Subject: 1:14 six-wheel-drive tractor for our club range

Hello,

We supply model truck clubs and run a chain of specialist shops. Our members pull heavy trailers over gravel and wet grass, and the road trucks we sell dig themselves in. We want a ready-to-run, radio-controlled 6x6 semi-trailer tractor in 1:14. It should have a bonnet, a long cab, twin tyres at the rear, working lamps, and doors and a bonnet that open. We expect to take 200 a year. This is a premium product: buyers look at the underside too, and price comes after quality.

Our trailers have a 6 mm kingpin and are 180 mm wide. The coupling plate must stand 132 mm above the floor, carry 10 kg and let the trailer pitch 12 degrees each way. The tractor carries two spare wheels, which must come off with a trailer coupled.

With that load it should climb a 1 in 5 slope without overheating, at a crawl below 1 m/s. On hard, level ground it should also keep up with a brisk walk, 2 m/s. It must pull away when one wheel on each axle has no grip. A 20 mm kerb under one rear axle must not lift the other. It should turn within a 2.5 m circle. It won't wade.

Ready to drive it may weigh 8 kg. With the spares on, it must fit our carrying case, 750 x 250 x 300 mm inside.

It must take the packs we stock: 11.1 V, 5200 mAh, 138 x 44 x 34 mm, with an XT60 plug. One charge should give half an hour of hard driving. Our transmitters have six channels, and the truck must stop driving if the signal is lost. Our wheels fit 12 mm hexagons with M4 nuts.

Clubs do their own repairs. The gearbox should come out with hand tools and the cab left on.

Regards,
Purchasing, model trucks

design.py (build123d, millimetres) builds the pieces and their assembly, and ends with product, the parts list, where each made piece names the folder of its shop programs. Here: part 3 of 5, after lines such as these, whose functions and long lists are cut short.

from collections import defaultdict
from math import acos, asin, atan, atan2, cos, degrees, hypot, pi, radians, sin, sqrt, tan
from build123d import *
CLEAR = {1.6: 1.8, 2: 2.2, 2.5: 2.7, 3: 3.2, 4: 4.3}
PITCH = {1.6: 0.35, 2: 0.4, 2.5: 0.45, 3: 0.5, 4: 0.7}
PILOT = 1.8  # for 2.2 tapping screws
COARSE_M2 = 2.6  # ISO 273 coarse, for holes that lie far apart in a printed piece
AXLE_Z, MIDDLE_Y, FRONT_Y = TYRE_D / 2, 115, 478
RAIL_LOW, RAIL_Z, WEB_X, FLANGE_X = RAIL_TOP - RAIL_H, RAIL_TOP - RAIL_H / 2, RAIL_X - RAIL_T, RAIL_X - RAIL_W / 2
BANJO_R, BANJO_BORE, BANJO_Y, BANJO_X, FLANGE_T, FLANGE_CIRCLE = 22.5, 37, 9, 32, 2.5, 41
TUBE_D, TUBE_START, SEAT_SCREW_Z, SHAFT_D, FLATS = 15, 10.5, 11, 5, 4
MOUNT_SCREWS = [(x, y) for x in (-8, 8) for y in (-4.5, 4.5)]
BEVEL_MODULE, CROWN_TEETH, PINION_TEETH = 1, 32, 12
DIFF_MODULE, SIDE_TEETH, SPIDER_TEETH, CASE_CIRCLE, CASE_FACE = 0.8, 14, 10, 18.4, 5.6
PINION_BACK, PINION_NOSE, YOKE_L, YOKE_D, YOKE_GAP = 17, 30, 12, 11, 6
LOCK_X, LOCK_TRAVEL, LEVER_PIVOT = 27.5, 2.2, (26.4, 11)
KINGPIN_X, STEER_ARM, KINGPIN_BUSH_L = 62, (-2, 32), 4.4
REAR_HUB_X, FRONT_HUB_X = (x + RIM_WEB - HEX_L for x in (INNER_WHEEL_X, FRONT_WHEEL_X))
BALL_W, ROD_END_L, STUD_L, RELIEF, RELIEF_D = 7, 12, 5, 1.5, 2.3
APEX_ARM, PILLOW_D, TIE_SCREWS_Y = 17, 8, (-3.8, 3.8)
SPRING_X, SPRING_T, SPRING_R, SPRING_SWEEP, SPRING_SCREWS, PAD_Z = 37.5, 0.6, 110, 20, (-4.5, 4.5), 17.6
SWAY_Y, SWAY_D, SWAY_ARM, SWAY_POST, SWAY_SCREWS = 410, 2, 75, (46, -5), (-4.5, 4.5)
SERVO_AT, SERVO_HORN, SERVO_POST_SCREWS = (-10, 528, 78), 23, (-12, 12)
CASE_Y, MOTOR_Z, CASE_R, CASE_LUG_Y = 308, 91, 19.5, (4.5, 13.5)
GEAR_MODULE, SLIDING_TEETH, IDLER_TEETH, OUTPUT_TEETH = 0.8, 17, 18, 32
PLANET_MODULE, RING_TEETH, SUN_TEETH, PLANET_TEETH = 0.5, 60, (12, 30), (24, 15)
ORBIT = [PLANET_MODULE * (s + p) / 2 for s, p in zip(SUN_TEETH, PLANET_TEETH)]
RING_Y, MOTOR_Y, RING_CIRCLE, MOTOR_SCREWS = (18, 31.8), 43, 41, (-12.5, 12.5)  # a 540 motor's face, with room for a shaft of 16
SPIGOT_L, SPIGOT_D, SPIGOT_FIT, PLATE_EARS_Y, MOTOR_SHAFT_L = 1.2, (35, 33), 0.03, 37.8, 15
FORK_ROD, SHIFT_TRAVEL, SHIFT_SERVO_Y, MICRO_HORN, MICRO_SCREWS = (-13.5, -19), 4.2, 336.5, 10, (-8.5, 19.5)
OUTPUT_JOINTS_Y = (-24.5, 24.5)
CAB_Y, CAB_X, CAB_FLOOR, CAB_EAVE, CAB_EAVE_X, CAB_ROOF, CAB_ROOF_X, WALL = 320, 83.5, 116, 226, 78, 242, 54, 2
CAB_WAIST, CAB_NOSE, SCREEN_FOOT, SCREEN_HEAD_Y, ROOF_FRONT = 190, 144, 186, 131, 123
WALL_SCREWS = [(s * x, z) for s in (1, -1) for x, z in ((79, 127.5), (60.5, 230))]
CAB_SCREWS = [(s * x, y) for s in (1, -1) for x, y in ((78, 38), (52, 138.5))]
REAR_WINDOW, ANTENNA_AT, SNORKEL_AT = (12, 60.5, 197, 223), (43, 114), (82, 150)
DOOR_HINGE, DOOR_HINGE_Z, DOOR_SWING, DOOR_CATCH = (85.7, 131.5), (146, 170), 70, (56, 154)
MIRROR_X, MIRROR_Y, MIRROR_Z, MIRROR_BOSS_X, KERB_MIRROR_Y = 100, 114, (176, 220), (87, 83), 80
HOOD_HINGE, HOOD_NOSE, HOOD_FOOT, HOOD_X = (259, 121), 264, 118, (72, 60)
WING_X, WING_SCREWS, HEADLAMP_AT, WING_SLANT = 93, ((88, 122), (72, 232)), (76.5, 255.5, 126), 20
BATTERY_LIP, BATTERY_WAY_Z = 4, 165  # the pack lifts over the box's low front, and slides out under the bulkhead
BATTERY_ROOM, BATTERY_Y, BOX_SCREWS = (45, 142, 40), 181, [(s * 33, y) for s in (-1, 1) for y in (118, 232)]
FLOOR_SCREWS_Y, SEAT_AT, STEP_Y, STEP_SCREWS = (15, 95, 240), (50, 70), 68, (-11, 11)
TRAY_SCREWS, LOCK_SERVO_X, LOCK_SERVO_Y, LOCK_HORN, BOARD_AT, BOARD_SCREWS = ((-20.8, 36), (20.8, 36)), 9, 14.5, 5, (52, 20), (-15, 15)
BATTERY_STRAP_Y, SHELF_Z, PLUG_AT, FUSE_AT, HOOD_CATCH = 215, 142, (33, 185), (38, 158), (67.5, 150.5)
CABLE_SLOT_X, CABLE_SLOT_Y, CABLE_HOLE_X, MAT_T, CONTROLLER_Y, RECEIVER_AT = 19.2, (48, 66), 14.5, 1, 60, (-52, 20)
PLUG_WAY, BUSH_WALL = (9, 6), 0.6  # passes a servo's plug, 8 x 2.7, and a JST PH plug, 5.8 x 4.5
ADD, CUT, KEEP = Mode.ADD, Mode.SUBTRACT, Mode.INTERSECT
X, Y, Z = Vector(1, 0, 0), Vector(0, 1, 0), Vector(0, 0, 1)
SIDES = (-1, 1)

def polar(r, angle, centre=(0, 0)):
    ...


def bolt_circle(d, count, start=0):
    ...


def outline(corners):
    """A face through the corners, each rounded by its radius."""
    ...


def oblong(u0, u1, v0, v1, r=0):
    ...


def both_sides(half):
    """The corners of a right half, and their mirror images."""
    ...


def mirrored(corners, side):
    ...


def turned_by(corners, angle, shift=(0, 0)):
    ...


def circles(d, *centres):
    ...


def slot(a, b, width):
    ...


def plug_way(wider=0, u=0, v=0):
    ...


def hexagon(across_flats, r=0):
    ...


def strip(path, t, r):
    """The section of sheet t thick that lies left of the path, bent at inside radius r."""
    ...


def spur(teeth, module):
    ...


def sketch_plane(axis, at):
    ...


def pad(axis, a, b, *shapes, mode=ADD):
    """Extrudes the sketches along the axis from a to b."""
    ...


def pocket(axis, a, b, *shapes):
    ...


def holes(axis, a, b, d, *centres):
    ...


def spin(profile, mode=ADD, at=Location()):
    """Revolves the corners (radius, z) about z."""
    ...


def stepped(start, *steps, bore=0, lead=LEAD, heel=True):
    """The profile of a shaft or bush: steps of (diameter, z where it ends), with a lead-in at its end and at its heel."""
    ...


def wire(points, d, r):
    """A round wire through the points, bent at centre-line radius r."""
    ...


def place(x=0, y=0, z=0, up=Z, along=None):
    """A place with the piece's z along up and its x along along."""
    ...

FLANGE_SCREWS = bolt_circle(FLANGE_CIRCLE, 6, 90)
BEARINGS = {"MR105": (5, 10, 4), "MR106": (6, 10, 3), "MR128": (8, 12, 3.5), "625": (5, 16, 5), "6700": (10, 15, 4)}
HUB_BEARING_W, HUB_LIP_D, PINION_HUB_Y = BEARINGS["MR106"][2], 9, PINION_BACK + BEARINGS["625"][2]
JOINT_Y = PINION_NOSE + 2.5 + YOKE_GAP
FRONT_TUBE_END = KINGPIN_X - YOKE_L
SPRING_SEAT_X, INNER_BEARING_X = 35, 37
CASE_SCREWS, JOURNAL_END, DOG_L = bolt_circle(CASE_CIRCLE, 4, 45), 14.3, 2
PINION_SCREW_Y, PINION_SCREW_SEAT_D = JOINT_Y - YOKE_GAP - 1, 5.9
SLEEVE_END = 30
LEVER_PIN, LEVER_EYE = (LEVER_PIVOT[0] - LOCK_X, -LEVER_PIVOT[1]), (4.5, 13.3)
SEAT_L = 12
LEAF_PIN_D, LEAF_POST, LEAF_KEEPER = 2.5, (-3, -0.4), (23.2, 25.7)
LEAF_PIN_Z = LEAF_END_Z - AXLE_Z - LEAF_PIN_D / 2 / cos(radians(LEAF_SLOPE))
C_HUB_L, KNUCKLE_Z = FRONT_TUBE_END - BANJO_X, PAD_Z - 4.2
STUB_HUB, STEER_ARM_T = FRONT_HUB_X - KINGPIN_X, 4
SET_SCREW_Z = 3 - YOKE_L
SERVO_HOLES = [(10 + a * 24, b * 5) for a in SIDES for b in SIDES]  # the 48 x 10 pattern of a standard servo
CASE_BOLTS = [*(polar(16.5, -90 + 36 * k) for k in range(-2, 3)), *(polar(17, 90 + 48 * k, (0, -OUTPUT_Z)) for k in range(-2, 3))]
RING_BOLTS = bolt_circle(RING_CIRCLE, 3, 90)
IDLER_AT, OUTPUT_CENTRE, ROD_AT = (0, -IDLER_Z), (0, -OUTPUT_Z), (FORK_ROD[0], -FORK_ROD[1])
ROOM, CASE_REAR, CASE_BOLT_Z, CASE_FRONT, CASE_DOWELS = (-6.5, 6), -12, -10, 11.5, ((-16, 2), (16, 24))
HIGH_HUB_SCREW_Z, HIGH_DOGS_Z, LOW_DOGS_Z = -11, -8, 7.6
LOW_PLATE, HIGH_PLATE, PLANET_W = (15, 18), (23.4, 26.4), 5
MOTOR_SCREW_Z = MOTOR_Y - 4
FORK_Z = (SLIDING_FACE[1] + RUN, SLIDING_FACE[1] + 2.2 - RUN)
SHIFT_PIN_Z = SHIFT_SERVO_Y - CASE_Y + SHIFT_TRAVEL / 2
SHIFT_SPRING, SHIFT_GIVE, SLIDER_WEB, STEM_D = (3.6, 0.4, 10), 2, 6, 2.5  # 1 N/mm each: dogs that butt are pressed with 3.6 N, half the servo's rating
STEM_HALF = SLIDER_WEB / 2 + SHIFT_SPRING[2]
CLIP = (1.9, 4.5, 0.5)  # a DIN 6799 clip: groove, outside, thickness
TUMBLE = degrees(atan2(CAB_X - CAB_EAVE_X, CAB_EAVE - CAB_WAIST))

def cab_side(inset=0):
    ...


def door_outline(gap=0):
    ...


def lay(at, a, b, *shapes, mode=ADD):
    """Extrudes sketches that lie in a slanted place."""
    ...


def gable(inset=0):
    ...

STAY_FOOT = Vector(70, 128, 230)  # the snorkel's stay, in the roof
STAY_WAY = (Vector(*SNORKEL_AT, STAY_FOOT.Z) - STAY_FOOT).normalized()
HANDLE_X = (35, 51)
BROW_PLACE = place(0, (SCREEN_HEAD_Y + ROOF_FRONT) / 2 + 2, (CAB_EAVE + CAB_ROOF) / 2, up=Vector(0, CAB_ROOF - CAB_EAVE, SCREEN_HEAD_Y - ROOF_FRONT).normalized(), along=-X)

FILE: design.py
def make_roof():
    """The faceted cap."""
    with BuildPart() as room:
        pad("y", -2, SCREEN_HEAD_Y, both_sides(gable(WALL)))
        pad("x", -90, 90, [(-2, CAB_EAVE), (SCREEN_HEAD_Y - 1.5, CAB_EAVE), (ROOF_FRONT - 1, CAB_ROOF - WALL), (-2, CAB_ROOF - WALL)], mode=KEEP)
    with BuildPart() as part:
        pad("y", -2, SCREEN_HEAD_Y + 2, both_sides([(CAB_EAVE_X + 1.5, CAB_EAVE), (CAB_EAVE_X + 1.5, CAB_EAVE + 1), (CAB_ROOF_X, CAB_ROOF, 3)]))
        pad("x", -90, 90, [(-2, CAB_EAVE), (SCREEN_HEAD_Y + 2, CAB_EAVE), (ROOF_FRONT + 2, CAB_ROOF + 0.01, 6), (-2, CAB_ROOF + 0.01)], mode=KEEP)
        for s in SIDES:
            lay(BROW_PLACE, -0.5, 2, *(oblong(s * x - 1, s * x + 1, -1, 1) for x in HANDLE_X))
            lay(BROW_PLACE, 2, 3.5, oblong(s * (HANDLE_X[0] - 1), s * (HANDLE_X[1] + 1), -1, 1))  # grab handle
            lay(BROW_PLACE, -0.5, 1.2, slot((s * 60.5, -2.5), (s * 63, -4), 3.5))  # marker lamp, for show
        add(room.part, mode=CUT)
        for x, z in WALL_SCREWS[1::2]:
            pad("y", WALL, WALL + 7, circles(6, (x, z)), oblong(x - 1, x + 1, z, z + 6))
            holes("y", WALL, WALL + 6, PILOT, (x, z))
        holes("z", CAB_ROOF - 3, CAB_ROOF + 1, 1.7, *((s * ANTENNA_AT[0], ANTENNA_AT[1]) for s in SIDES))
        lay(place(*STAY_FOOT, up=STAY_WAY), 0, 8, circles(1.2), mode=CUT)
    return part.part


def make_antenna_foot():
    with BuildPart() as part:
        spin(stepped(-2, (1.6, 0), (2.4, 1.5), bore=0.65, lead=0))
    return part.part


ANTENNA_L, ANTENNA_SLEEVE = 33, (0.7, 1.3, 8)  # bore, outside, length


def make_antenna_sleeve():
    return make_ring(*ANTENNA_SLEEVE)


def make_antenna():
    with BuildPart() as part:
        pad("z", 0, ANTENNA_L, circles(0.6))
    return part.part


def make_windscreen():
    with BuildPart() as part:
        pad("z", -1, 0, both_sides([(76.4, -19.1, 5.7), (72.2, 18.2, 5.7)]))
    return part.part


WIPER = [(0, 0, -2), (0, 0, 1.5), (-8, 6.5, 1.5), (-34, 7.5, 1.5)]


def make_wiper():
    with BuildPart() as part:
        wire(WIPER, 1.2, 1.5)
    return part.part


def pane_place(side):
    """On the inside of the door's sloping upper half, at the waist."""
    return place(side * (CAB_X - WALL), 0, CAB_WAIST, up=Vector(side * cos(radians(TUMBLE)), 0, sin(radians(TUMBLE))), along=Y * side)


DOOR_PANE = [(54.5, -3.5, 3), (126, -3.5, 3), (119.5, 27.5, 3), (54.5, 27.5, 3)]


def door(side):
    hx, hy = DOOR_HINGE
    stop = polar(4, 180 - degrees(acos((hx - CAB_X) / 4)) - DOOR_SWING, DOOR_HINGE)  # this heel meets the pillar when the door is open
    with BuildPart() as part:
        pad("y", 40, 140, mirrored([*cab_side(), *cab_side(WALL)[::-1]], side))
        pad("x", 0, side * 90, door_outline(), mode=KEEP)
        pocket("x", 0, side * 90, [(57, 189, 3), (123, 189, 3), (117, 215, 3), (57, 215, 3)])
        lay(pane_place(side), -2, 0, mirrored([(c[0] + (0.4 if c[0] > 90 else -0.4), c[1] + (0.4 if c[1] > 0 else -0.4), c[2]) for c in DOOR_PANE], side), mode=CUT)
        pad("x", side * CAB_X, side * (CAB_X + 0.7), *(slot((57, z), (121, z), 2) for z in (162, 178)))
        pocket("x", side * (CAB_X - 0.7), side * CAB_X, slot((62, 170), (67, 170), 7))
        pad("x", side * (CAB_X - 0.7), side * (CAB_X + 2), slot((58, 170), (71, 170), 2.6))  # handle
        pad("x", side * 79, side * 82, circles(6, DOOR_CATCH))
        holes("x", side * 79, side * 81, 3.2, DOOR_CATCH)
        for z in DOOR_HINGE_Z:
            pad("z", z - 3, z + 3, circles(4.2, (side * hx, hy)), mirrored([(82.5, 124), (84, 124), (hx + 2, hy - 0.6), stop, (hx - 0.5, hy + 1), (83.8, 129.2), (82.5, 128.5)], side))
            holes("z", z - 3, z + 3, 1.8, (side * hx, hy))
        mounts = [(MIRROR_Y, z) for z in MIRROR_Z]
        for mount, x in zip(mounts, MIRROR_BOSS_X):
            pad("x", side * (x - 4.5), side * x, circles(3.6, mount))
        holes("x", 0, side * 90, 1.4, *mounts)
        if side > 0:
            pad("x", 78, CAB_EAVE_X + 1.4, circles(4, (KERB_MIRROR_Y, MIRROR_Z[1])))
            holes("x", 0, 90, 1.7, (KERB_MIRROR_Y, MIRROR_Z[1]))
    return part.part


def make_left_door():
    return door(-1)


def make_right_door():
    return door(1)


def make_door_pane():
    with BuildPart() as part:
        pad("z", -0.5, 0.5, DOOR_PANE)
    return part.part


MIRROR_ARM = [(78, 0, MIRROR_Z[1]), (MIRROR_X, 0, MIRROR_Z[1]), (MIRROR_X, 0, MIRROR_Z[0]), (82, 0, MIRROR_Z[0])]


def make_mirror_arm():
    with BuildPart() as part:
        wire(MIRROR_ARM, 1.2, 2)
    return part.part


def make_mirror_ferrule():
    with BuildPart() as part:
        spin([(0.65, 0), (1.4, 0), (1.4, 1.5), (1, 4), (0.65, 4)])
    return part.part


MIRROR_W, MIRROR_HEADS = 13, ((26, 204.5), (12, 184.7))  # height, z of the middle


def mirror_head(height):
    """The glass faces -y; the groove at the origin takes the arm."""
    with BuildPart() as part:
        pad("y", -4.5, 1, oblong(-MIRROR_W / 2, MIRROR_W / 2, -height / 2, height / 2, 2.5))
        fillet(part.edges().group_by(Axis.Y)[-1], 2)
        pad("y", 0, 2, oblong(-2.5, 2.5, height / 2 - 6.5, height / 2 - 2.5, 0.8))  # clamp
        pocket("y", -4.5, -3.5, oblong(0.9 - MIRROR_W / 2, MIRROR_W / 2 - 0.9, 0.9 - height / 2, height / 2 - 0.9, 1.6))
        pocket("z", -height, height, slot((0, 0), (0, 3), 1.3))
    return part.part


def mirror_glass(height):
    with BuildPart() as part:
        pad("y", -4, -3.5, oblong(1.1 - MIRROR_W / 2, MIRROR_W / 2 - 1.1, 1.1 - height / 2, height / 2 - 1.1, 1.5))
    return part.part


def make_main_mirror():
    return mirror_head(MIRROR_HEADS[0][0])


def make_wide_mirror():
    return mirror_head(MIRROR_HEADS[1][0])


def make_main_mirror_glass():
    return mirror_glass(MIRROR_HEADS[0][0])


def make_wide_mirror_glass():
    return mirror_glass(MIRROR_HEADS[1][0])


KERB_ARM = [(-2, 0, 0), (5, 0, 0), (10, 0, -7), (18, 0, -7)]


def make_kerb_mirror_arm():
    with BuildPart() as part:
        wire(KERB_ARM, 1.6, 3)
    return part.part


def make_kerb_mirror():
    """It looks down; the origin is the arm's."""
    with BuildPart() as part:
        pad("z", -9.5, -5, oblong(12, 24, -5, 5, 2.5))
        fillet(part.edges().group_by(Axis.Z)[-1], 1)
        holes("x", 12, 18, 1.7, (0, -7))
    return part.part


WING_TOP, SNORKEL_TOP = 138, 235


def make_snorkel():
    """It lifts off with the cab; its foot only stands in the wing."""
    with BuildPart() as part:
        spin([(2.6, WING_TOP - 6), (3.9, WING_TOP - 6), (3.9, WING_TOP), (5.5, WING_TOP), (5.5, 178), (4, 184), (4, SNORKEL_TOP + 5), (2.6, SNORKEL_TOP + 5)])
        pad("z", 162, 177, oblong(-4, 1.5, CAB_NOSE - SNORKEL_AT[1], -3))  # glued to the cab's corner
        lay(place(z=STAY_FOOT.Z, up=-STAY_WAY), 0, 5, circles(1.2), mode=CUT)
    return part.part


def make_snorkel_stay():
    with BuildPart() as part:
        pad("z", 0, 23, circles(1))
    return part.part


def make_snorkel_cap():
    with BuildPart() as part:
        spin([(4.1, 0), (6, 0), (6, 9), (10, 9), (13, 0), (15.3, 0, 0.8), (12, 12, 2.5), (0, 12), (0, 5), (4.1, 5)])
        pad("y", -14.5, -12.5, circles(2.4, (0, 6.5)))  # screw head, printed on
    return part.part


HOOD_ROWS = [(CAB_NOSE + 3, 168, 180), (205, 165, 177), (245, 160, 170), (HOOD_NOSE, 154, 162)]  # y, height of the shoulder, of the top


def hood_half_width(y):
    return HOOD_X[0] + (HOOD_X[1] - HOOD_X[0]) * (y - HOOD_ROWS[0][0]) / (HOOD_NOSE - HOOD_ROWS[0][0])


def hood_section(row, inset):
    y, shoulder, top = row
    w = hood_half_width(y) - inset
    return both_sides([(w, HOOD_FOOT - (inset > 0)), (w, shoulder - inset / 2, 8), (w - 15, top - inset, 10)])


def hood_body(inset, mode=ADD):
    shifts = (-1, 0, 0, -WALL) if inset > 0 else (0, 0, 0, 0)  # open at the rear, closed at the nose
    loft([sketch_plane("y", row[0] + shift) * outline(hood_section(row, inset)) for row, shift in zip(HOOD_ROWS, shifts)], mode=mode)


GRILLE = [(38, 124, 3), (52, 134, 4), (53, 153, 3)]
HOOD_VENT = [(hood_half_width(y) - inset, y, 1) for y, inset in ((154, 13.5), (154, 5), (184, 5), (184, 13.5))]
HOOD_LATCHES, PANEL_SEAM_Y, NOSE_SEAM_Y = ((168, 158), (228, 153)), 190, 248  # y, z of the lower end


def make_hood():
    # Tilts forward about its lower front edge
    with BuildPart() as panels:
        hood_body(-0.8)
        pad("z", 150, 190, both_sides([(14, 152, 2), (11, 243, 2)]), *(mirrored(plan, s) for s in SIDES for plan in ([(25, 152, 2), (47, 152, 2), (38, 243, 2), (22, 243, 2)], HOOD_VENT)), mode=KEEP)
        pocket("z", 150, 190, oblong(-50, 50, PANEL_SEAM_Y, PANEL_SEAM_Y + 1.2))
    with BuildPart() as latches:  # for show: magnets hold the hood
        hood_body(-2)
        pad("x", -80, 80, *(oblong(y - 5, y + 5, z, 190) for y, z in HOOD_LATCHES), mode=KEEP)
        pocket("z", 140, 190, *(oblong(3 - hood_half_width(y), hood_half_width(y) - 3, y - 6, y + 6) for y, _ in HOOD_LATCHES))
    with BuildPart() as seam:
        pad("y", NOSE_SEAM_Y, NOSE_SEAM_Y + 1, oblong(-80, 80, 140, 190))
        hood_body(0.5, CUT)
    with BuildPart() as part:
        hood_body(0)
        add([panels.part, latches.part])
        add(seam.part, mode=CUT)
        hood_body(WALL, CUT)
        for s in SIDES:
            pocket("z", 165, 190, *(oblong(s * (hood_half_width(y) - 12), s * (hood_half_width(y) - 6.5), y - 1, y + 1) for y in range(157, 182, 4)))  # the vent's slots
            pocket("y", HOOD_NOSE - 4, HOOD_NOSE, slot((s * 6, 121), (s * 28, 121), 2))
        pocket("y", HOOD_NOSE - 4, HOOD_NOSE, both_sides(GRILLE))
        pocket("x", -HOOD_X[0], HOOD_X[0], oblong(220, 232, 110, 128, 3))  # for the headlamps' leads
        for s in SIDES:
            pad("x", s * 30.3, s * 34.3, circles(6, HOOD_HINGE), oblong(HOOD_HINGE[0], HOOD_NOSE - 1, HOOD_FOOT, HOOD_HINGE[1] + 2.8))
            holes("x", s * 30, s * 35, 2.3, HOOD_HINGE)
            catch = (s * HOOD_CATCH[0], HOOD_CATCH[1])  # a foot whose magnet holds on the steel floor
            pad("z", CAB_FLOOR, CAB_FLOOR + 8, circles(6, catch))
            holes("z", CAB_FLOOR, CAB_FLOOR + 2, 3.2, catch)
    return part.part


def make_grille():
    # y = 0 lies on the inside of the hood
    with BuildPart() as part:
        pad("y", -1.2, 0, both_sides([(37, 124.5, 1), (54.5, 132.5, 4), (55, 155, 3)]))
        pocket("y", -1.2, 0, *(slot((s * 12, z), (s * (49 if z > 135 else 40), z), 3) for s in SIDES for z in (131, 137.5, 144, 150)))
        pad("y", 0, 1.8, *(slot((-w, z), (w, z), 2.2) for w, z in ((40, 127.8), (48, 134.2), (50, 140.7), (50, 147))), circles(20, (0, 139)))
        pad("y", -1.2, 0.6, *(oblong(s * x - 1.1, s * x + 1.1, 128, 152.5) for s in SIDES for x in (20, 35)))
        holes("y", 0.8, 1.8, 16.5, (0, 139))
        holes("y", -1.2, 0.8, 1.5, *((2.6 * j, 139 + 2.6 * k) for j in range(-2, 3) for k in range(-2, 3) if abs(j * k) < 4))
    return part.part


def lamp_place(side):
    x, y, z = HEADLAMP_AT
    return place(side * x, y, z, up=Vector(side * sin(radians(WING_SLANT)), cos(radians(WING_SLANT)), 0), along=-X)


def wing(side):
    slant = lambda x: HEADLAMP_AT[1] - (x - HEADLAMP_AT[0]) * tan(radians(WING_SLANT))
    inner, lip = hood_half_width(CAB_NOSE + 1) + 0.8, hood_half_width(HOOD_NOSE) + 2.4
    arch = FRONT_Y - CAB_Y

    def body(inset):
        low = 100 if inset else CAB_FLOOR + 0.4
        with BuildPart() as solid:
            pad("x", side * 55, side * 95, [(103 + inset, 104 - inset * 2), (114 + inset, 125 - inset, 12), (146, WING_TOP - inset, 30), (270, WING_TOP - inset), (270, low), (112 + 4 * inset, low), (107 + 4 * inset, 104 - inset * 3)])
            pad("y", 100, 270, mirrored([(50, 95), (WING_X - inset, 95), (WING_X - inset, 131 - inset / 2, 4), (WING_X - 6 - inset / 2, WING_TOP + 1 - inset), (50, WING_TOP + 1 - inset)], side), mode=KEEP)
            plan = [(CAB_X + 0.5, 100), (95, 100), (95, slant(95) - inset), (lip, slant(lip) - inset), (inner, CAB_NOSE + 0.5), (CAB_X + 0.5, CAB_NOSE + 0.5)]
            pad("z", 90, 145, mirrored(plan if not inset else [(50, 100), *plan[1:3], (50, slant(50) - inset)], side), mode=KEEP)
        return solid.part

    with BuildPart() as part:
        add(body(0))
        add(body(WALL), mode=CUT)
        pocket("x", side * 88, side * 95, [(arch - 43, 110), (arch - 30, 126, 20), (arch + 36, 126, 20), (arch + 52, 110)])
        for (x, y), top in zip(WING_SCREWS, (126.5, WING_TOP - 1)):
            pad("z", CAB_FLOOR, top, circles(6.6, (side * x, y)))
            holes("z", CAB_FLOOR, CAB_FLOOR + 7, PILOT, (side * x, y))
        lay(lamp_place(side), -5, -1, oblong(-12.5, 12.5, -7.5, 7.5, 3))
        lay(lamp_place(side), -3.5, 1, oblong(-10, 10, -5, 5, 2), mode=CUT)
        lay(lamp_place(side), -1, 1, oblong(-11.2, 11.2, -6.2, 6.2, 2.7), mode=CUT)
        lay(lamp_place(side), -6, 0, circles(3.1), mode=CUT)
        if side > 0:
            pad("z", WING_TOP - 6, WING_TOP, circles(10.5, SNORKEL_AT))
            holes("z", WING_TOP - 8, WING_TOP, 8, SNORKEL_AT)
    return part.part


def make_left_wing():
    return wing(-1)


def make_right_wing():
    return wing(1)


def make_headlamp_lens():
    with BuildPart() as part:
        pad("z", -1, 0, oblong(-11, 11, -6, 6, 2.5))
    return part.part


def make_lamp_guard():
    with BuildPart() as part:
        pad("z", 0, 2.5, oblong(-13.5, 13.5, -8, 8, 3))
        pocket("z", 0, 1.5, oblong(-12.3, 12.3, -6.8, 6.8, 2))
        pocket("z", 0, 2.5, *(slot((3.4 * k, -5.4), (3.4 * k, 5.4), 2.4) for k in range(-3, 4)))
    return part.part


SEAT_SCREWS, STEP_X, STEP_SCREW_X, STEP_T = (-12, 12), 77, 2.5, 1.5


def cable_ways(wider=0):
    """The floor's openings: one for the motor's leads, and a slot beside each rail."""
    return [oblong(-20 - wider, 20 + wider, 78 - wider, 104 + wider, 6 + wider), *(slot(*((s * CABLE_SLOT_X, y) for y in CABLE_SLOT_Y), 5 + 2 * wider) for s in SIDES)]

def make_floor():
    # z = 0 lies on the rails
    with BuildPart() as part:
        pad("z", 0, 2, both_sides([(CAB_X, 0, 1), (CAB_X, 116, 1), (91, 116, 1), (91, 128, 2), (CAB_X, 128, 2), (CAB_X, 154, 3), (29.5, 154, 3), (29.5, 222, 3), (78, 225, 3), (78, 239, 3), (29.5, 246, 3), (29.5, 254, 2)]))
        holes("z", 0, 2, CLEAR[2], *((s * FLANGE_X, y) for s in SIDES for y in FLOOR_SCREWS_Y))
        holes("z", 0, 2, 2.4, *CAB_SCREWS, *((s * x, y) for s in SIDES for x, y in WING_SCREWS), *((s * SEAT_AT[0], SEAT_AT[1] + k) for s in SIDES for k in SEAT_SCREWS))
        holes("z", 0, 2, 2, *BOX_SCREWS, *TRAY_SCREWS, *((s * (STEP_X + STEP_SCREW_X), STEP_Y + k) for s in SIDES for k in STEP_SCREWS), *((BOARD_AT[0] + k, BOARD_AT[1]) for k in BOARD_SCREWS))
        pocket("z", 0, 2, *cable_ways(1.3))
    return part.part


def make_electrics_mat():
    # Lies under the speed controller, and lines the floor's openings for the cables
    with BuildPart() as part:
        pad("z", 0, MAT_T, oblong(-23.6, 23.6, 41.5, 106.5, 3))
        pad("z", -1.8, 0, *cable_ways(1))
        pocket("z", -1.8, MAT_T, *cable_ways())
    return part.part


def make_step():
    # x outward, z = 0 under the floor
    with BuildPart() as part:
        pad("y", -16, 16, strip([(6, 0), (-6, 0), (-6, -44), (9, -44)], STEP_T, STEP_T))
        pocket("x", -7, -4, oblong(-10, 10, -20, -8, 2), oblong(-10, 10, -36, -24, 2))
        holes("z", -STEP_T, 0, CLEAR[2], *((STEP_SCREW_X, k) for k in STEP_SCREWS))
        holes("z", -44, STEP_T - 44, 2.4, *((x, 5 * k) for x in (1.5, 6) for k in (-1, 0, 1)))
        holes("z", -44, STEP_T - 44, 4.5, *((STEP_SCREW_X, k) for k in STEP_SCREWS))  # a driver passes here
    return part.part


def make_seat():
    with BuildPart() as part:
        pad("x", -19, 19, [(-20, 20, 2), (20, 22, 3), (20, 31, 4), (-11, 28, 4), (-16, 72, 4), (-24, 72, 3)])
        pad("x", -9, 9, oblong(-23.5, -17, 70, 86, 3))
        pad("z", 0, 23, oblong(-13, 13, -16, 16, 3))
        pocket("z", 0, 24, oblong(-11, 11, -8.5, 8.5, 2))
        holes("z", 0, 8, PILOT, *((0, k) for k in SEAT_SCREWS))
    return part.part


WHEEL_PLACE = place(-SEAT_AT[0], 108, 184, up=Vector(0, -cos(radians(40)), sin(radians(40))))


def make_dashboard():
    front = CAB_NOSE - WALL
    with BuildPart() as part:
        pad("x", -78, 78, [(front, 160), (front, 181), (138, 185), (121, 186, 4), (119, 168, 4), (126, 160)])
        pad("x", -SEAT_AT[0] - 16, -SEAT_AT[0] + 16, [(134, 184), (122, 191, 2), (118, 190, 1), (120.5, 180)])
        pocket("x", -76, 76, [(front, 162), (front, 179), (137, 183), (123, 183.5), (121.5, 168), (127, 162)])
        pocket("y", 115, front, oblong(-25, 25, 150, BATTERY_WAY_Z))
        pocket("y", 115, 121.3, *(oblong(x, x + 12, 174, 181, 1) for x in (-20, -6, 8, 56)))
        lay(WHEEL_PLACE, -17.5, -3, circles(6))
        lay(WHEEL_PLACE, -10, 0, circles(3.1), mode=CUT)
    return part.part


def make_steering_wheel():
    with BuildPart() as part:
        Torus(15, 1.3)
        pad("z", -0.7, 0.7, *(turned_by(oblong(0, 15, -1.2, 1.2), a) for a in (10, 170, 235, 305)))
        spin(stepped(-9, (3, -3), (9, 1.3), lead=0.4))
    return part.part


def make_battery_box():
    # Takes a pack of 142 x 45 x 40 under a strap, and carries the plug, the fuse and the hood's hinge
    w, length, h = BATTERY_ROOM
    rear, front = BATTERY_Y - length / 2, BATTERY_Y + length / 2
    with BuildPart() as part:
        pad("z", CAB_FLOOR, CAB_FLOOR + WALL + h, oblong(-w / 2 - WALL, w / 2 + WALL, rear - WALL, front + WALL, 2))
        pad("z", CAB_FLOOR, CAB_FLOOR + 2, *(slot((x * 0.7, y), (x, y), 8) for x, y in BOX_SCREWS))
        for s in SIDES:
            pad("x", s * 23, s * 30, slot((249, HOOD_HINGE[1]), HOOD_HINGE, 5.6))
            holes("x", s * 23, s * 30, 2.1, HOOD_HINGE)
        pad("y", FUSE_AT[1] - 10, PLUG_AT[1], [(w / 2, SHELF_Z), (44, SHELF_Z), (44, SHELF_Z - 2), (29, SHELF_Z - 2), (w / 2, SHELF_Z - 7)])
        pocket("z", CAB_FLOOR + WALL, 170, oblong(-w / 2, w / 2, rear, front))
        pocket("z", CAB_FLOOR + WALL + BATTERY_LIP, 170, oblong(-w / 2, w / 2, front, front + WALL))
        pocket("x", -30, 30, oblong(BATTERY_STRAP_Y - 17, BATTERY_STRAP_Y + 17, 136, 170, 6), oblong(BATTERY_STRAP_Y - 10.5, BATTERY_STRAP_Y + 10.5, CAB_FLOOR, CAB_FLOOR + WALL))
        holes("z", CAB_FLOOR, CAB_FLOOR + 2, COARSE_M2, *BOX_SCREWS)
        holes("z", CAB_FLOOR, 170, 4.4, *((s * FLANGE_X, FLOOR_SCREWS_Y[2]) for s in SIDES))  # room for the floor's front screws
    return part.part


TRAY_H = 16.5
LOCK_WIRE_X, LOCK_WIRE_Z, SHEATH_STOP_Y = LOCK_SERVO_X + LOCK_HORN, TRAY_H + 14, LOCK_SERVO_Y + 23
SHEATH_X = {"front": LOCK_WIRE_X, "middle": -LOCK_WIRE_X - 1.6, "rear": -LOCK_WIRE_X + 1.6}


def make_servo_tray():
    # Holds the two lock servos and the ends of their cables' sheaths. A servo slides in from the side, and its lead through the notch; z = 0 lies on the floor
    half, y = LOCK_WIRE_X + 4.2, LOCK_SERVO_Y
    sheaths = [(x, LOCK_WIRE_Z) for x in SHEATH_X.values()]
    with BuildPart() as part:
        pad("z", 0, TRAY_H, oblong(-half + 3, half - 3, y - 10.5, y + 25, 1))
        pad("z", 0, 2, slot(*TRAY_SCREWS, 7))
        pad("z", 0, LOCK_WIRE_Z + 3, oblong(-half, half, SHEATH_STOP_Y - 1.3, SHEATH_STOP_Y + 3))
        for s in SIDES:
            pocket("z", 0, TRAY_H, oblong(s * (LOCK_SERVO_X - 6.2), s * half, y - 6.2, y + 17.2))
            pocket("z", 0, 7, oblong(s * (LOCK_SERVO_X - 3), s * half, y - 11, y))
            holes("z", TRAY_H - 7, TRAY_H, PILOT, *((s * LOCK_SERVO_X, y + k) for k in MICRO_SCREWS))
        holes("y", SHEATH_STOP_Y, SHEATH_STOP_Y + 3, 2.2, *sheaths)  # the sheaths butt on these holes' floors
        holes("y", SHEATH_STOP_Y - 1.3, SHEATH_STOP_Y, 1.3, *sheaths)
        holes("z", 0, 2, CLEAR[2], *TRAY_SCREWS)
    return part.part


BOARD_SIZE, BOARD_INPUT, BOARD_OUTPUTS = (38, 28, 1.6), (-10, -9), [(x, 9) for x in (-12, -4, 4, 12)]


def make_lamp_board():
    # Switches the lamps from the receiver's sixth channel
    w, length, t = BOARD_SIZE
    with BuildPart() as part:
        pad("z", 0, t, oblong(-w / 2, w / 2, -length / 2, length / 2))
        holes("z", 0, t, CLEAR[2], *((k, 0) for k in BOARD_SCREWS))
    return part.part


def make_board_spacer():
    with BuildPart() as part:
        spin(stepped(0, (4, 4), bore=CLEAR[2], lead=0.2, heel=False))
    return part.part


# Bought parts

SCREW_HEADS = {"ISO4762": {1.6: (3, 1.6), 2: (3.8, 2), 2.5: (4.5, 2.5), 3: (5.5, 3)}, "ISO7380": {2.5: (4.7, 1.4), 3: (5.7, 1.65), 4: (7.6, 2.2)},
               "ISO7045": {2: (4, 1.6)}, "TAPPING": {2.2: (4.2, 1.83)}}
NUTS = {("ISO4032", 2): (4, 1.6), ("ISO10511", 3): (5.5, 2.4, 4), ("ISO10511", 4): (7, 3.2, 5)}


def make_screw(standard, d, length):
    tip = 0.12 * d
    with BuildPart() as part:
        if standard == "ISO4026":
            spin([(0, -length), (d / 2 - tip, -length), (d / 2, tip - length), (d / 2, 0), (0, 0)])
            pocket("z", -1.2, 0, hexagon(d / 2))
        else:
            across, h = SCREW_HEADS[standard][d]
            r = across / 2
            head = [(r, 0.9 * h), (r - 0.1 * h, h)] if standard == "ISO4762" else [(r, 0.7 * h, 0.5 * h), (0.45 * r, h)]
            point = [(0.2, -length), (d / 2, 0.8 * d - length)] if standard == "TAPPING" else [(d / 2 - tip, -length), (d / 2, tip - length)]
            spin([(0, -length), *point, (d / 2, 0), (r, 0), *head, (0, h)])
            if standard in ("ISO7045", "TAPPING"):
                pocket("z", 0.4 * h, h, oblong(-1, 1, -0.25, 0.25), oblong(-0.25, 0.25, -1, 1))
            else:
                pocket("z", 0.4 * h, h, hexagon(d * (0.8 if standard == "ISO4762" else 0.64)))
    return part.part


def make_nut(standard, d):
    across, h, *collar = NUTS[standard, d]
    with BuildPart() as part:
        pad("z", 0, h, hexagon(across))
        if collar:
            spin([(0, h), (0.47 * across, h), (0.4 * across, collar[0]), (0, collar[0])])
        holes("z", 0, 6, d)
    return part.part


def make_dowel(d, length):
    with BuildPart() as part:
        spin(stepped(0, (d, length), lead=d / 10))
    return part.part


def make_ring(bore, outside, h):
    with BuildPart() as part:
        spin(oblong(bore / 2, outside / 2, 0, h))
    return part.part


def make_cable_bush(length):
    """A soft sleeve, which takes the shape of its oval hole."""
    with BuildPart() as part:
        pad("z", 0, length, plug_way(BUSH_WALL))
        pocket("z", 0, length, plug_way())
    return part.part


def make_clip():
    with BuildPart() as part:
        add(make_ring(*CLIP))
        pocket("z", 0, CLIP[2], [(0, -0.8), (3, -1.3), (3, 1.3), (0, 0.8)])
    return part.part


def make_bearing_ring(name, inner):
    bore, outside, width = BEARINGS[name]
    between = bore + 0.4 * (outside - bore)
    with BuildPart() as part:
        add(make_ring(bore, between, width) if inner else make_ring(between + 0.2, outside, width))
        chamfer(part.edges().filter_by(GeomType.CIRCLE).group_by(SortBy.RADIUS)[0 if inner else -1], 0.15)
    return part.part


def make_o_ring():
    with BuildPart() as part:
        Torus(2, 0.5)
    return part.part


BALL_D = 6.5


def ball_seat():
    Sphere(BALL_D / 2 + 0.03, mode=CUT)


def make_ball():
    """The ball of a rod end or pillow ball, with its collars; z along the screw."""
    with BuildPart() as part:
        Sphere(BALL_D / 2)
        pad("z", -BALL_W / 2, BALL_W / 2, circles(4))
        holes("z", -BALL_W, BALL_W, 3.05)
    return part.part


def make_rod_end():
    """z through the eye, x along the rod."""
    with BuildPart() as part:
        pad("z", -1.5, 1.5, circles(8.5))
        spin([(0, 3.3), (1.5, 3.3), (2.5, 7.5), (2.5, ROD_END_L), (0, ROD_END_L)], at=place(up=X))
        holes("x", ROD_END_L - 6, ROD_END_L, 3, (0, 0))
        ball_seat()
    return part.part


def make_pillow_race():
    with BuildPart() as part:
        pad("z", -1.5, 1.5, circles(PILLOW_D))
        ball_seat()
    return part.part


def make_motor():
    """A 540 can: 36 x 50, a 13 boss, two M3 threads 25 apart. Its face is z = 0, its shaft toward -z."""
    with BuildPart() as part:
        spin(stepped(-4, (13, 0), (35.8, 50), (10, 54), bore=3.3, lead=0.5))
        holes("z", 0, 5, 3, *((x, 0) for x in MOTOR_SCREWS))
        pad("z", 50, 56, *(oblong(x - 0.25, x + 0.25, -2.4, 2.4) for x in (-13, 13)))
    return part.part


MOTOR_FLAT, PINION_HUB = 1.2, (5.5, 11)


def make_motor_shaft():
    with BuildPart() as part:
        spin(stepped(-MOTOR_SHAFT_L, (3.175, 55)))
        pocket("z", -MOTOR_SHAFT_L, -5, oblong(MOTOR_FLAT, 2, -2, 2))
    return part.part


MOTOR_PINION_Y, PINION_SCREW_Z = HIGH_PLATE[1] + 0.4, sum(PINION_HUB) / 2


def make_motor_pinion():
    """A stock pinion; the set screw in its hub bears on the shaft's flat."""
    with BuildPart() as part:
        pad("z", 0, PINION_HUB[0], spur(SUN_TEETH[0], PLANET_MODULE))
        pad("z", *PINION_HUB, circles(8))
        holes("z", 0, PINION_HUB[1], 3.2)
        holes("x", 0, 4, 3, (0, PINION_SCREW_Z))
    return part.part


MOTOR_PLUG_L = 22


def make_motor_plug():
    """Two bullet plugs in their sockets, side by side; y = 0 lies on the crossmember."""
    with BuildPart() as part:
        pad("z", 0, MOTOR_PLUG_L, slot((-3, -3), (3, -3), 6))
    return part.part


def make_servo():
    """A standard servo, 40 x 20; the origin is on its shaft, at the underside of its ears."""
    with BuildPart() as part:
        pad("z", -27, 9, oblong(-10, 30, -10, 10, 1.5))
        pad("z", 0, 2.5, oblong(-17.5, 37.5, -9, 9, 1.5))
        pad("z", 9, 11, circles(13))
        holes("z", 0, 2.5, 4.2, *SERVO_HOLES)
        holes("z", 3, 11, 6.1)
    return part.part


def make_servo_horn():
    with BuildPart() as part:
        pad("z", 3.1, 15, circles(6))
        pad("z", 11.1, 15, circles(11), slot((0, 0), (SERVO_HORN, 0), 6.5))
        holes("z", 11, 15, 3, (SERVO_HORN, 0))
    return part.part


def make_micro_servo():
    with BuildPart() as part:
        pad("z", -16, 6, oblong(-6, 17, -6, 6))
        pad("z", 0, 2, oblong(-10.5, 21.5, -6, 6))
        pad("z", 6, 9.5, circles(11.5))
        holes("z", 0, 2, 2.3, *((k, 0) for k in MICRO_SCREWS))
        holes("z", 3, 9.5, 4.9)
    return part.part


def make_micro_horn():
    with BuildPart() as part:
        pad("z", 3.1, 12, circles(4.8))
        pad("z", 9.6, 12, circles(7), slot((0, 0), (MICRO_HORN, 0), 4.6))
        holes("z", 9.6, 12, 2, (LOCK_HORN, 0), (MICRO_HORN, 0))
    return part.part


def make_wire_clamp():
    """A linkage stopper: its set screw grips the wires in the cross hole, and so sets each lock."""
    with BuildPart() as part:
        spin(stepped(-2.2, (2, 0), (5, 6), lead=0.2))
        holes("y", -3, 3, 1.6, (0, 2))
        pocket("z", 4.5, 6, hexagon(1.5))
    return part.part


BATTERY_H = 34


def make_battery():
    with BuildPart() as part:
        pad("y", -69, 69, oblong(-22, 22, 0, BATTERY_H, 3))
    return part.part


def make_battery_plug():
    with BuildPart() as part:
        pad("y", -12, 12, [(-8, 0), (5.5, 0), (8, 2.5), (8, 5.5), (5.5, 8), (-8, 8)])
    return part.part


def make_battery_strap():
    half = BATTERY_ROOM[0] / 2 + WALL
    with BuildPart() as part:
        pad("y", -10, 10, oblong(-half - 1, half + 1, -1, BATTERY_H + 1, 1))
        pocket("y", -10, 10, oblong(-half, half, 0, BATTERY_H))
    return part.part


def make_fuse_holder():
    with BuildPart() as part:
        pad("z", 0, 9, oblong(-5, 5, -9, 9, 1.5))
        pad("z", 9, 18, oblong(-3.5, 3.5, -7.5, 7.5, 1))
    return part.part


def make_speed_controller():
    with BuildPart() as part:
        pad("z", 0, 12, oblong(-16, 16, -18, 18, 2))
        pad("z", 12, 18, *(oblong(-12.5 + 4 * k, -11.5 + 4 * k, -14, 14) for k in range(7)))
    return part.part


def make_receiver():
    with BuildPart() as part:
        pad("z", 0, 13, oblong(-17.5, 17.5, -11, 11, 2))
        pocket("z", 7, 13, oblong(-15, 5, -10, -2))
    return part.part


def make_lamp_strip():
    with BuildPart() as part:
        pad("z", 0, 1.4, oblong(-10, 10, -2.5, 2.5))
    return part.part


def make_led():
    with BuildPart() as part:
        spin([(0, 0), (1.9, 0), (1.9, 1), (1.5, 1), (1.5, 5.2, 1.45), (0, 5.2)])
        pad("z", -4, 0, *(oblong(s * 1, s * 1.5, -0.25, 0.25) for s in SIDES))
    return part.part


# Where each copy goes, on which body, and in which order

PLACES, BODIES = defaultdict(list), defaultdict(list, frame=[])
JOINS, JOINTS, LOOPS, COUPLES, STOPS, FOLLOWERS, SPRINGS, BENDS, DRIVES, WHEELS, CABLES = ([] for _ in range(11))
SIDE_NAME = {-1: "left", 1: "right"}
AT_REST = {"front axle.slide": 0, "front axle.turn": 0}


class Bench:
    """Pieces that go together one after another; places and ways count from its datum."""

    def __init__(self, body="frame", datum=Location()):
        self.body, self.datum, self.steps = body, datum, []

    def point(self, *p):
        return [round(v, 3) for v in (self.datum * Pos(*p)).position]

    def way(self, v):
        return [round(k, 5) for k in (self.datum * Pos(v)).position - self.datum.position]

    def add(self, piece, at, body=None):
        PLACES[piece].append(self.datum * at)
        name = f"{piece}-{len(PLACES[piece])}"
        BODIES[body or self.body].append(name)
        return name

    def step(self, names, way, travel):
        """way: where they come from, or several moves from their place outward."""
        self.steps.append({"put": names, **({"path": [self.way(v) for v in way]} if isinstance(way, list) else {"from": self.way(way), "travel": travel} if self.steps else {})})

    def put(self, piece, *places, way=Z, travel=30, body=None):
        names = [self.add(piece, at, body) for at in places]
        self.step(names, way, travel)
        return names[0] if len(names) == 1 else names

    def screw(self, size, way, *points, body=None, travel=None):
        """Screws whose heads bear at the points."""
        return self.put(size, *(place(*p, up=way) for p in points), way=way, travel=travel or float(size.split("x")[-1]) + 1, body=body)

    def press(self, piece, at, into, way, travel=12, body=None, how="press"):
        name = self.put(piece, at, way=way, travel=travel, body=body)
        JOINS.append([name, into, how])
        return name

    def glue(self, piece, at, onto, way, travel=10, body=None):
        return self.press(piece, at, onto, way, travel, body, "glue")

    def bearing(self, name, at, housing, turning, way, travel=8):
        """Presses a bearing into its housing; gives its inner ring."""
        outer, inner = self.add(f"Bearing {name} outer", at, next(b for b, names in BODIES.items() if housing in names)), self.add(f"Bearing {name} inner", at, turning)
        self.step([outer, inner], way, travel)
        JOINS.append([outer, housing, "press"])
        return inner

    def mount(self, name, bench, way=Z, travel=60):
        self.steps.append({"group": name, "steps": bench.steps})
        if len(self.steps) == 1:
            self.steps.append({"put": ["@" + name]})
        else:
            self.step(["@" + name], way, travel)

    def joint(self, name, kind, on, at, axis, span=None, **more):
        """The joint has the name of the body that it moves."""
        JOINTS.append({"name": name, "type": kind, "on": on, "moves": name, "at": self.point(at), "axis": self.way(axis), **({"range": span} if span else {}), **more})

    def loop(self, a, b, at, axis=X, **more):
        LOOPS.append({"between": [a, b], "at": self.point(at), "axis": self.way(axis), **more})

    def trunnions(self, cross, fork, at, axis):
        """A cross turns in both ears of its fork."""
        for s in SIDES:
            self.loop(cross, fork, at + axis * s * (YOKE_GAP / 2 + 1), axis)


def thread(male, d, start, end):
    return {"male": male, "d": d, "pitch": PITCH[d], "from": list(start), "to": list(end)}


def sway_thread(side):
    return thread(False, 3, *((SWAY_POST[0] - BANJO_X, side * SWAY_POST[1], z) for z in (PAD_Z, PAD_Z - 5.7)))


def couple(follows, drive, ratio, follower, driver, **more):
    COUPLES.append({"follows": follows, "drive": drive, "ratio": ratio, "between": [follower, driver], **more})


def tight(shaft, *rings):
    JOINS.extend([ring, shaft, "press"] for ring in rings)


def cross_joint(bench, at, yoke_axis, fork_axis, body):
    """A block and its thick pin, in the fork that is on the bench; the pin's thread lies toward fork_axis."""
    bench.put("Joint cross", place(*at, up=yoke_axis.cross(fork_axis), along=yoke_axis), way=yoke_axis, travel=10, body=body)
    bench.put("Cross pin", place(*at, up=fork_axis, along=yoke_axis), way=fork_axis, travel=12, body=body)


def close_joint(bench, at, yoke_axis, fork_axis, body, travel=6):
    """The thin pin slides through yoke, block and thick pin, and the set screw locks it."""
    bench.put("Dowel 2x10", place(*(at - yoke_axis * 5), up=yoke_axis), way=yoke_axis, travel=12, body=body)
    bench.screw("Set screw M2x3", fork_axis, at + fork_axis * 4, body=body, travel=travel)


def yoke(bench, at, toward, pins, body):
    """A yoke on the flats of the shaft that lies toward that way from the joint's centre."""
    spot = place(*at, up=-toward, along=pins)
    name = bench.put("Yoke", spot, way=-toward, travel=8, body=body)
    out = pins.cross(toward)
    bench.screw("Set screw M3x3", out, at - toward * SET_SCREW_Z + out * (FLATS / 2 + 3), body=body)
    return name


PINIONS = {}
LOCK_ANGLE = degrees(2 * asin(LOCK_TRAVEL / 2 / hypot(*LEVER_PIN)))
LOCK_SWING = 2 * degrees(asin(radians(LOCK_ANGLE) * hypot(*LEVER_EYE) / 2 / LOCK_HORN))  # of the servo's horn
LOCK_CLAMP = polar(LOCK_HORN, -LOCK_SWING / 2)


def axle(name, datum, inputs):
    """A driven axle. Its lock is on the datum's left; inputs names the pinion at +y or -y."""
    housing_body, case_body = f"{name} axle", f"{name} differential"
    hand = {s: SIDE_NAME[round(s * Bench(datum=datum).way(X)[0])] for s in SIDES}
    front = name == "front"
    shafts = {s: f"{name} {hand[s]} {'half shaft' if front else 'wheel'}" for s in SIDES}
    b, diff = Bench(housing_body, datum), Bench(case_body, datum)
    b.put("Axle housing", place())
    case = diff.put("Differential case", place(up=-X))
    gears = {-1: diff.put("Side gear", place(up=-X), way=X, travel=15, body=shafts[-1])}
    spiders = {s: diff.put("Spider gear", place(up=Y * s, along=Z), way=X, travel=15, body=f"{name} spider {k}") for k, s in enumerate(SIDES, 1)}
    diff.press("Dowel 2.5x20", place(y=-10, up=Y), case, Y, 22)
    gears[1] = diff.put("Side gear", place(up=X), way=X, travel=10, body=shafts[1])
    crown = diff.put("Crown wheel", place(up=X), way=X, travel=10)
    diff.screw("Socket screw M1.6x6", X, *((9, *p) for p in CASE_SCREWS))
    b.mount(case_body, diff, -Y, 30)
    b.joint(case_body, "hinge", housing_body, Vector(TUBE_START + 2, 0, 0), X)
    for s in SIDES:
        out, tube_bench, kind = X * s, Bench(housing_body, datum), "Front" if front else "Rear"
        tube = tube_bench.put(f"{kind} axle tube", place(up=out))
        size, x, way, travel = ("MR105", FRONT_TUBE_END - 4, out, 8) if front else ("MR106", INNER_BEARING_X, -out, 35)
        ring = tube_bench.bearing(size, place(s * x, up=out), tube, shafts[s], way, travel)
        shaft = tube_bench.put(f"{kind} half shaft", place(up=out), way=-out, travel=70, body=shafts[s])
        tight(shaft, ring)  # a sleeve from the tube's outer end backs the inner ring
        if not front:  # the outer bearing follows under a drift that bears on both its rings, with shaft and tube on the anvil
            tight(shaft, tube_bench.bearing("MR106", place(s * (REAR_HUB_X - HUB_BEARING_W), up=out), tube, shafts[s], out, 22))
        if s < 0:
            spring = tube_bench.put("Lock spring", place(s * SLEEVE_END, up=out), way=-out, travel=40, body=shafts[s])
            sleeve = tube_bench.put("Lock sleeve", place(up=out), way=-out, travel=32, body=f"{name} lock")
            SPRINGS.append({"copy": spring, "from": [f"{name} lock", b.point(s * SLEEVE_END, 0, 0)], "to": [shafts[s], b.point(s * SPRING_SEAT_X, 0, 0)]})
        tight(crown if s > 0 else case, tube_bench.bearing("MR128", place(s * TUBE_START, up=out), tube, case_body, -out, 15))
        b.mount(f"{name} {hand[s]} tube", tube_bench, out, 34)
        b.joint(shafts[s], "hinge", case_body, out * 10, X)
        seat_at = place(s * BANJO_X, along=out)
        if front:
            b.put(f"{hand[s].title()} C hub", seat_at, way=out, travel=26)
            b.screw("Socket screw M2.5x20", out, *((s * (FRONT_TUBE_END - 3), 0, k * SEAT_SCREW_Z) for k in SIDES))
            knuckle(b, s, shafts[s])
        else:
            block = b.put("Spring seat", seat_at, way=out, travel=45)
            b.press("Dowel 2.5x16", place(s * (BANJO_X + LEAF_POST[0]), 0, LEAF_PIN_Z, up=out), block, out, 16)
            b.screw("Button screw M2.5x16", out, *((s * (BANJO_X + SEAT_L), 0, k * SEAT_SCREW_Z) for k in SIDES))
    for k, s in enumerate(SIDES, 1):
        b.joint(f"{name} spider {k}", "hinge", case_body, Y * s * 5.5, Y * s)
        couple(f"{name} spider {k}", shafts[-1], SIDE_TEETH / SPIDER_TEETH, spiders[s], gears[-1])
    couple(shafts[1], f"{name} spider 1", -SPIDER_TEETH / SIDE_TEETH, gears[1], spiders[-1])
    for s in SIDES:
        way, spot, body = Y * s, place(up=Y * s), inputs.get(s)
        if body:
            nose = Bench(housing_body, datum)
            carrier = nose.put("Pinion housing", spot)
            ring = nose.bearing("MR128", place(y=s * (PINION_NOSE - BEARINGS["MR128"][2]), up=way), carrier, body, way, 15)
            tight(nose.put("Pinion yoke", place(y=s * JOINT_Y, up=way), way=way, travel=12, body=body), ring)  # a sleeve through the empty housing backs the inner ring
            head = Bench(body, datum)
            pinion = head.put("Bevel pinion", spot)
            PINIONS[body] = (pinion, crown, -s * CROWN_TEETH / PINION_TEETH)
            tight(pinion, head.bearing("625", place(y=s * PINION_BACK, up=way), carrier, body, way, 18))
            nose.mount(f"{body} with its bearing", head, -way, 28)  # pressed by the outer ring, which stands out beyond the teeth
            nose.screw("Button screw M3x5", way, way * PINION_SCREW_Y, body=body, travel=15)
            b.mount(f"{body} housing", nose, way, 12)
            b.joint(body, "hinge", housing_body, way * PINION_HUB_Y, Y)
        else:
            b.put("Axle cover", spot, way=way, travel=12)
        b.screw("Socket screw M2x6", way, *((x, s * (BANJO_Y + FLANGE_T), z) for x, z in FLANGE_SCREWS))
    lever_body, pivot = f"{name} lock lever", Vector(-LEVER_PIVOT[0], BANJO_Y, LEVER_PIVOT[1])
    b.put("Bush 3", place(*pivot, up=Y), way=Y, travel=8)
    lever = b.put("Lock lever", Pos(pivot + Y * 0.1), way=Y, travel=8, body=lever_body)
    b.screw("Button screw M3x8", Y, pivot + Y * 3.2)
    pin = b.press("Dowel 2x8", place(-LOCK_X, 3.9, 0, up=Y), lever, Y, 10, lever_body)
    b.joint(lever_body, "hinge", housing_body, pivot + Y * 1.6, Y, [-LOCK_ANGLE, 0])
    b.joint(f"{name} lock", "slide", shafts[-1], X * -24, X, [0, LOCK_TRAVEL])  # when shut it also ties the half shaft to the case
    FOLLOWERS.append({"joint": f"{name} lock", "between": [sleeve, pin], "pushed": True})
    b.put("Rod mount", place(z=BANJO_R), travel=10)
    b.screw("Socket screw M2x5", Z, *((x, y, BANJO_R + 2) for x, y in MOUNT_SCREWS))
    return b


def knuckle(b, s, half_shaft):
    """A steered hub on the front axle b, with the cross joint that drives it."""
    out, kingpin = X * s, X * s * KINGPIN_X
    body, wheel, cross_body = (f"front {SIDE_NAME[s]} {part}" for part in ("knuckle", "wheel", "cross"))
    yoke(b, kingpin, -out, Y, half_shaft)
    hub, stub_bench = Bench(body, b.datum), Bench(wheel, b.datum)
    carrier = hub.put("Knuckle", place(*kingpin, along=out))
    ring = hub.bearing("MR106", place(*(kingpin + out * (STUB_HUB - 9)), up=out), carrier, wheel, -out, 18)
    stub = stub_bench.put("Stub axle", place(*kingpin, up=out, along=Z))
    cross_joint(stub_bench, kingpin, Y, Z, cross_body)
    hub.mount(wheel, stub_bench, -out, 42)
    tight(stub, ring, hub.bearing("MR106", place(*(kingpin + out * (STUB_HUB - HUB_BEARING_W)), up=out), carrier, wheel, out, 22))  # the outer one last, as on a rear half shaft
    b.mount(body, hub, out, 20)
    close_joint(b, kingpin, Y, Z, cross_body, PAD_Z)
    for k in SIDES:
        b.put("Bush 4", place(*(kingpin + Z * k * KNUCKLE_Z), up=Z * k), way=Z * k, travel=6, body=body)
        b.screw("Button screw M3x8", Z * k, kingpin + Z * k * (KNUCKLE_Z + KINGPIN_BUSH_L), body=body)
    b.joint(body, "hinge", b.body, kingpin, Z)
    b.joint(wheel, "hinge", body, kingpin + out * 12.5, X)
    b.joint(cross_body, "hinge", half_shaft, kingpin, Y)
    b.trunnions(cross_body, wheel, kingpin, Z)


def rod_end(bench, at, along, axis, ball_body):
    eye = along.cross(axis).cross(along).normalized()
    bench.step([bench.add("Rod end", place(*at, up=eye, along=along)), bench.add("Rod end ball", place(*at, up=axis), ball_body)], -along, 6)


def link(b, name, piece, ends, axis, bodies, way, travel=20):
    """A rod with a ball end on each of two bodies; the balls' screws lie along axis."""
    rod, along = Bench(name, b.datum), (ends[1] - ends[0]).normalized()
    rod.put(piece, place(*(ends[0] + along * ROD_END_L), up=along))
    for end, s, body in zip(ends, (1, -1), bodies):
        rod_end(rod, end, along * s, axis, body)
    b.mount(name, rod, way, travel)
    b.joint(name, "ball", bodies[0], ends[0], along)
    b.loop(name, bodies[1], ends[1], type="ball")


SHIFT_SWING = degrees(asin(SHIFT_TRAVEL / 2 / MICRO_HORN))  # of the servo's horn, to each side of neutral


def gearbox():
    """Motor, planetary stages, shift and transfer gears as one unit. The datum's z is forward."""
    b = Bench("frame", place(0, CASE_Y, MOTOR_Z, up=Y))
    here, idler_at, output_at = place(), place(*IDLER_AT), place(*OUTPUT_CENTRE)
    front = b.put("Transfer case front", here)
    hub_ring = b.bearing("6700", place(z=10), front, "low carrier", Z, 10)
    rings = {body: [b.bearing("MR105", at * Pos(Z * ROOM[1]), front, body, -Z, 12)] for body, at in (("idler", idler_at), ("drive", output_at))}
    low = Bench("low carrier", b.datum)
    low_carrier = low.put("Low carrier", here)
    low.press("Carrier bush", place(z=LOW_PLATE[1], up=-Z), low_carrier, Z)
    b.mount("low carrier", low, Z, 12)
    tight(low_carrier, hub_ring)
    suns, planets, carriers = {}, {}, {1: low_carrier}
    for stage, body, plate, piece in ((1, "low carrier", LOW_PLATE, "Second planet"), (0, "high carrier", HIGH_PLATE, "First planet")):
        if stage == 0:
            centre = Bench(body, b.datum)
            shaft = centre.put("Centre shaft", here)
            suns[1] = centre.press("Second sun", place(z=LOW_PLATE[1] + 0.2), shaft, Z)
            carriers[0] = centre.press("High carrier", here, shaft, Z)
            b.mount("centre shaft", centre, Z, 45)
        for k, p in enumerate(bolt_circle(2 * ORBIT[stage], 3)):
            name = f"{piece.lower()} {k + 1}"
            b.press("Dowel 3x8", place(*p, plate[0]), carriers[stage], Z, 10, body)
            planets[name] = (stage, b.put(piece, place(*p, plate[1] + 0.2) * Rot(Z=120 * k), travel=8, body=name))
            b.joint(name, "hinge", body, Vector(*p, plate[1] + 2.7), Z)
    ring = b.put("Ring gear", here, travel=16)
    drive = Bench("frame", b.datum)
    phase = Rot(Z=180 / SUN_TEETH[0])
    can, rotor = drive.add("Motor", place(z=MOTOR_Y)), drive.add("Motor shaft", place(z=MOTOR_Y) * phase, "motor")
    drive.step([can, rotor], Z, 0)
    suns[0] = drive.put("Motor pinion", place(z=MOTOR_PINION_Y) * phase, way=-Z, travel=12, body="motor")
    flat = (phase * Pos(X)).position
    drive.screw("Set screw M3x3", flat, flat * (MOTOR_FLAT + 3) + Z * (MOTOR_PINION_Y + PINION_SCREW_Z), body="motor")
    drive.put("Motor plate", here, way=-Z, travel=18)
    drive.screw("Button screw M3x8", -Z, *((x, 0, MOTOR_SCREW_Z) for x in MOTOR_SCREWS), travel=13)
    b.mount("motor", drive, Z, 10)
    b.screw("Socket screw M2x25", Z, *((*p, PLATE_EARS_Y) for p in RING_BOLTS))
    shifter = Bench("shift fork", b.datum)
    rod = shifter.put("Shift rod", place(*ROD_AT))
    fork = shifter.press("Shift fork", here, rod, -Z, 14)
    sliding = shifter.put("Sliding gear", place(along=Y), way=X, travel=12, body="sliding gear")
    b.mount("shifter", shifter, -Z, 56)
    on_stem = lambda z: (*ROD_AT, SHIFT_PIN_Z + z)
    springs = {-1: b.put("Shift spring", place(*on_stem(-STEM_HALF)), travel=30, body="shift fork")}
    slider = b.put("Shift slider", place(*on_stem(0)), travel=28, body="shift slider")
    springs[1] = b.put("Shift spring", place(*on_stem(SLIDER_WEB / 2)), travel=14, body="shift fork")
    clip = b.put("E-clip 1.9", place(*on_stem(STEM_HALF)), way=-X, travel=6, body="shift fork")
    SPRINGS.extend({"copy": springs[s], "from": ["shift slider", b.point(*on_stem(s * SLIDER_WEB / 2))], "to": ["shift fork", b.point(*on_stem(s * STEM_HALF))]} for s in SIDES)
    b.put("High hub", here, way=-Z, travel=13, body="high carrier")
    b.screw("Set screw M3x3", -Y, (0, -FLATS / 2 - 3, HIGH_HUB_SCREW_Z), body="high carrier")
    idler = b.put("Idler gear", idler_at, way=-Z, travel=30, body="idler")
    output = b.put("Output gear", output_at, way=-Z, travel=30, body="drive")
    for p in CASE_DOWELS:
        b.press("Dowel 2x8", place(*p, -4), front, -Z, 6)
    lid = Bench("frame", b.datum)
    rear = lid.put("Transfer case rear", here)
    tight(shaft, lid.bearing("MR105", place(z=-18), rear, "high carrier", Z, 20))
    for gear, (body, at) in zip((idler, output), (("idler", idler_at), ("drive", output_at))):
        tight(gear, *rings[body], lid.bearing("MR105", at * Pos(Z * (ROOM[0] - 4)), rear, body, Z, 12))
    b.mount("transfer case lid", lid, -Z, 22)
    b.screw("Socket screw M2x14", -Z, *((*p, CASE_BOLT_Z) for p in CASE_BOLTS))
    for y in OUTPUT_JOINTS_Y:
        yoke(b, Vector(*OUTPUT_CENTRE, y), Z * (-1 if y > 0 else 1), X, "drive")
    for body, at in (("drive", (*OUTPUT_CENTRE, 8)), ("idler", (*IDLER_AT, 8)), ("low carrier", (0, 0, 12)), ("high carrier", (0, 0, -16)), ("motor", (0, 0, MOTOR_Y + 25))):
        b.joint(body, "hinge", "frame", Vector(at), Z, **({"after": AT_REST} if body == "drive" else {}))
    b.joint("shift fork", "slide", "frame", Vector(*ROD_AT, 8), Z, [-SHIFT_TRAVEL, 0])
    b.joint("shift slider", "slide", "shift fork", Vector(on_stem(0)), Z, [-SHIFT_GIVE, SHIFT_GIVE], after={"shift fork": -SHIFT_TRAVEL / 2})
    STOPS.extend({"joint": "shift slider", "at": s * SHIFT_GIVE, "between": [slider, end]} for s, end in zip(SIDES, (rod, clip)))
    b.joint("sliding gear", "slide", "low carrier", Vector(0, 0, 1), Z, [-SHIFT_TRAVEL, 0])  # in high gear it turns with the high hub instead
    b.loop("shift fork", "sliding gear", Z * sum(FORK_Z) / 2, axis=Z, type="slot", along=b.way(X))  # the gear's neck turns in the fork's slot
    couple("idler", "drive", -OUTPUT_TEETH / IDLER_TEETH, idler, output)
    couple("low carrier", "idler", -IDLER_TEETH / SLIDING_TEETH, sliding, idler)
    for name, (stage, planet) in planets.items():
        carrier, sun = (("high carrier", "motor"), ("low carrier", "high carrier"))[stage]
        couple(name, carrier, -RING_TEETH / PLANET_TEETH[stage], planet, ring, planet=True)
        if name.endswith("1"):
            couple(sun, carrier, 1 + RING_TEETH / SUN_TEETH[stage], suns[stage], planet, planet=True)
    # 0.045 N m continuous and 0.2 at its limit, 14,500 rpm free, through 33.9:1 in low gear at 80 %
    DRIVES.append({"joint": "drive", "by": [can, rotor], "rated": 1.2, "peak": 5.4, "speed": 2560})
    return b
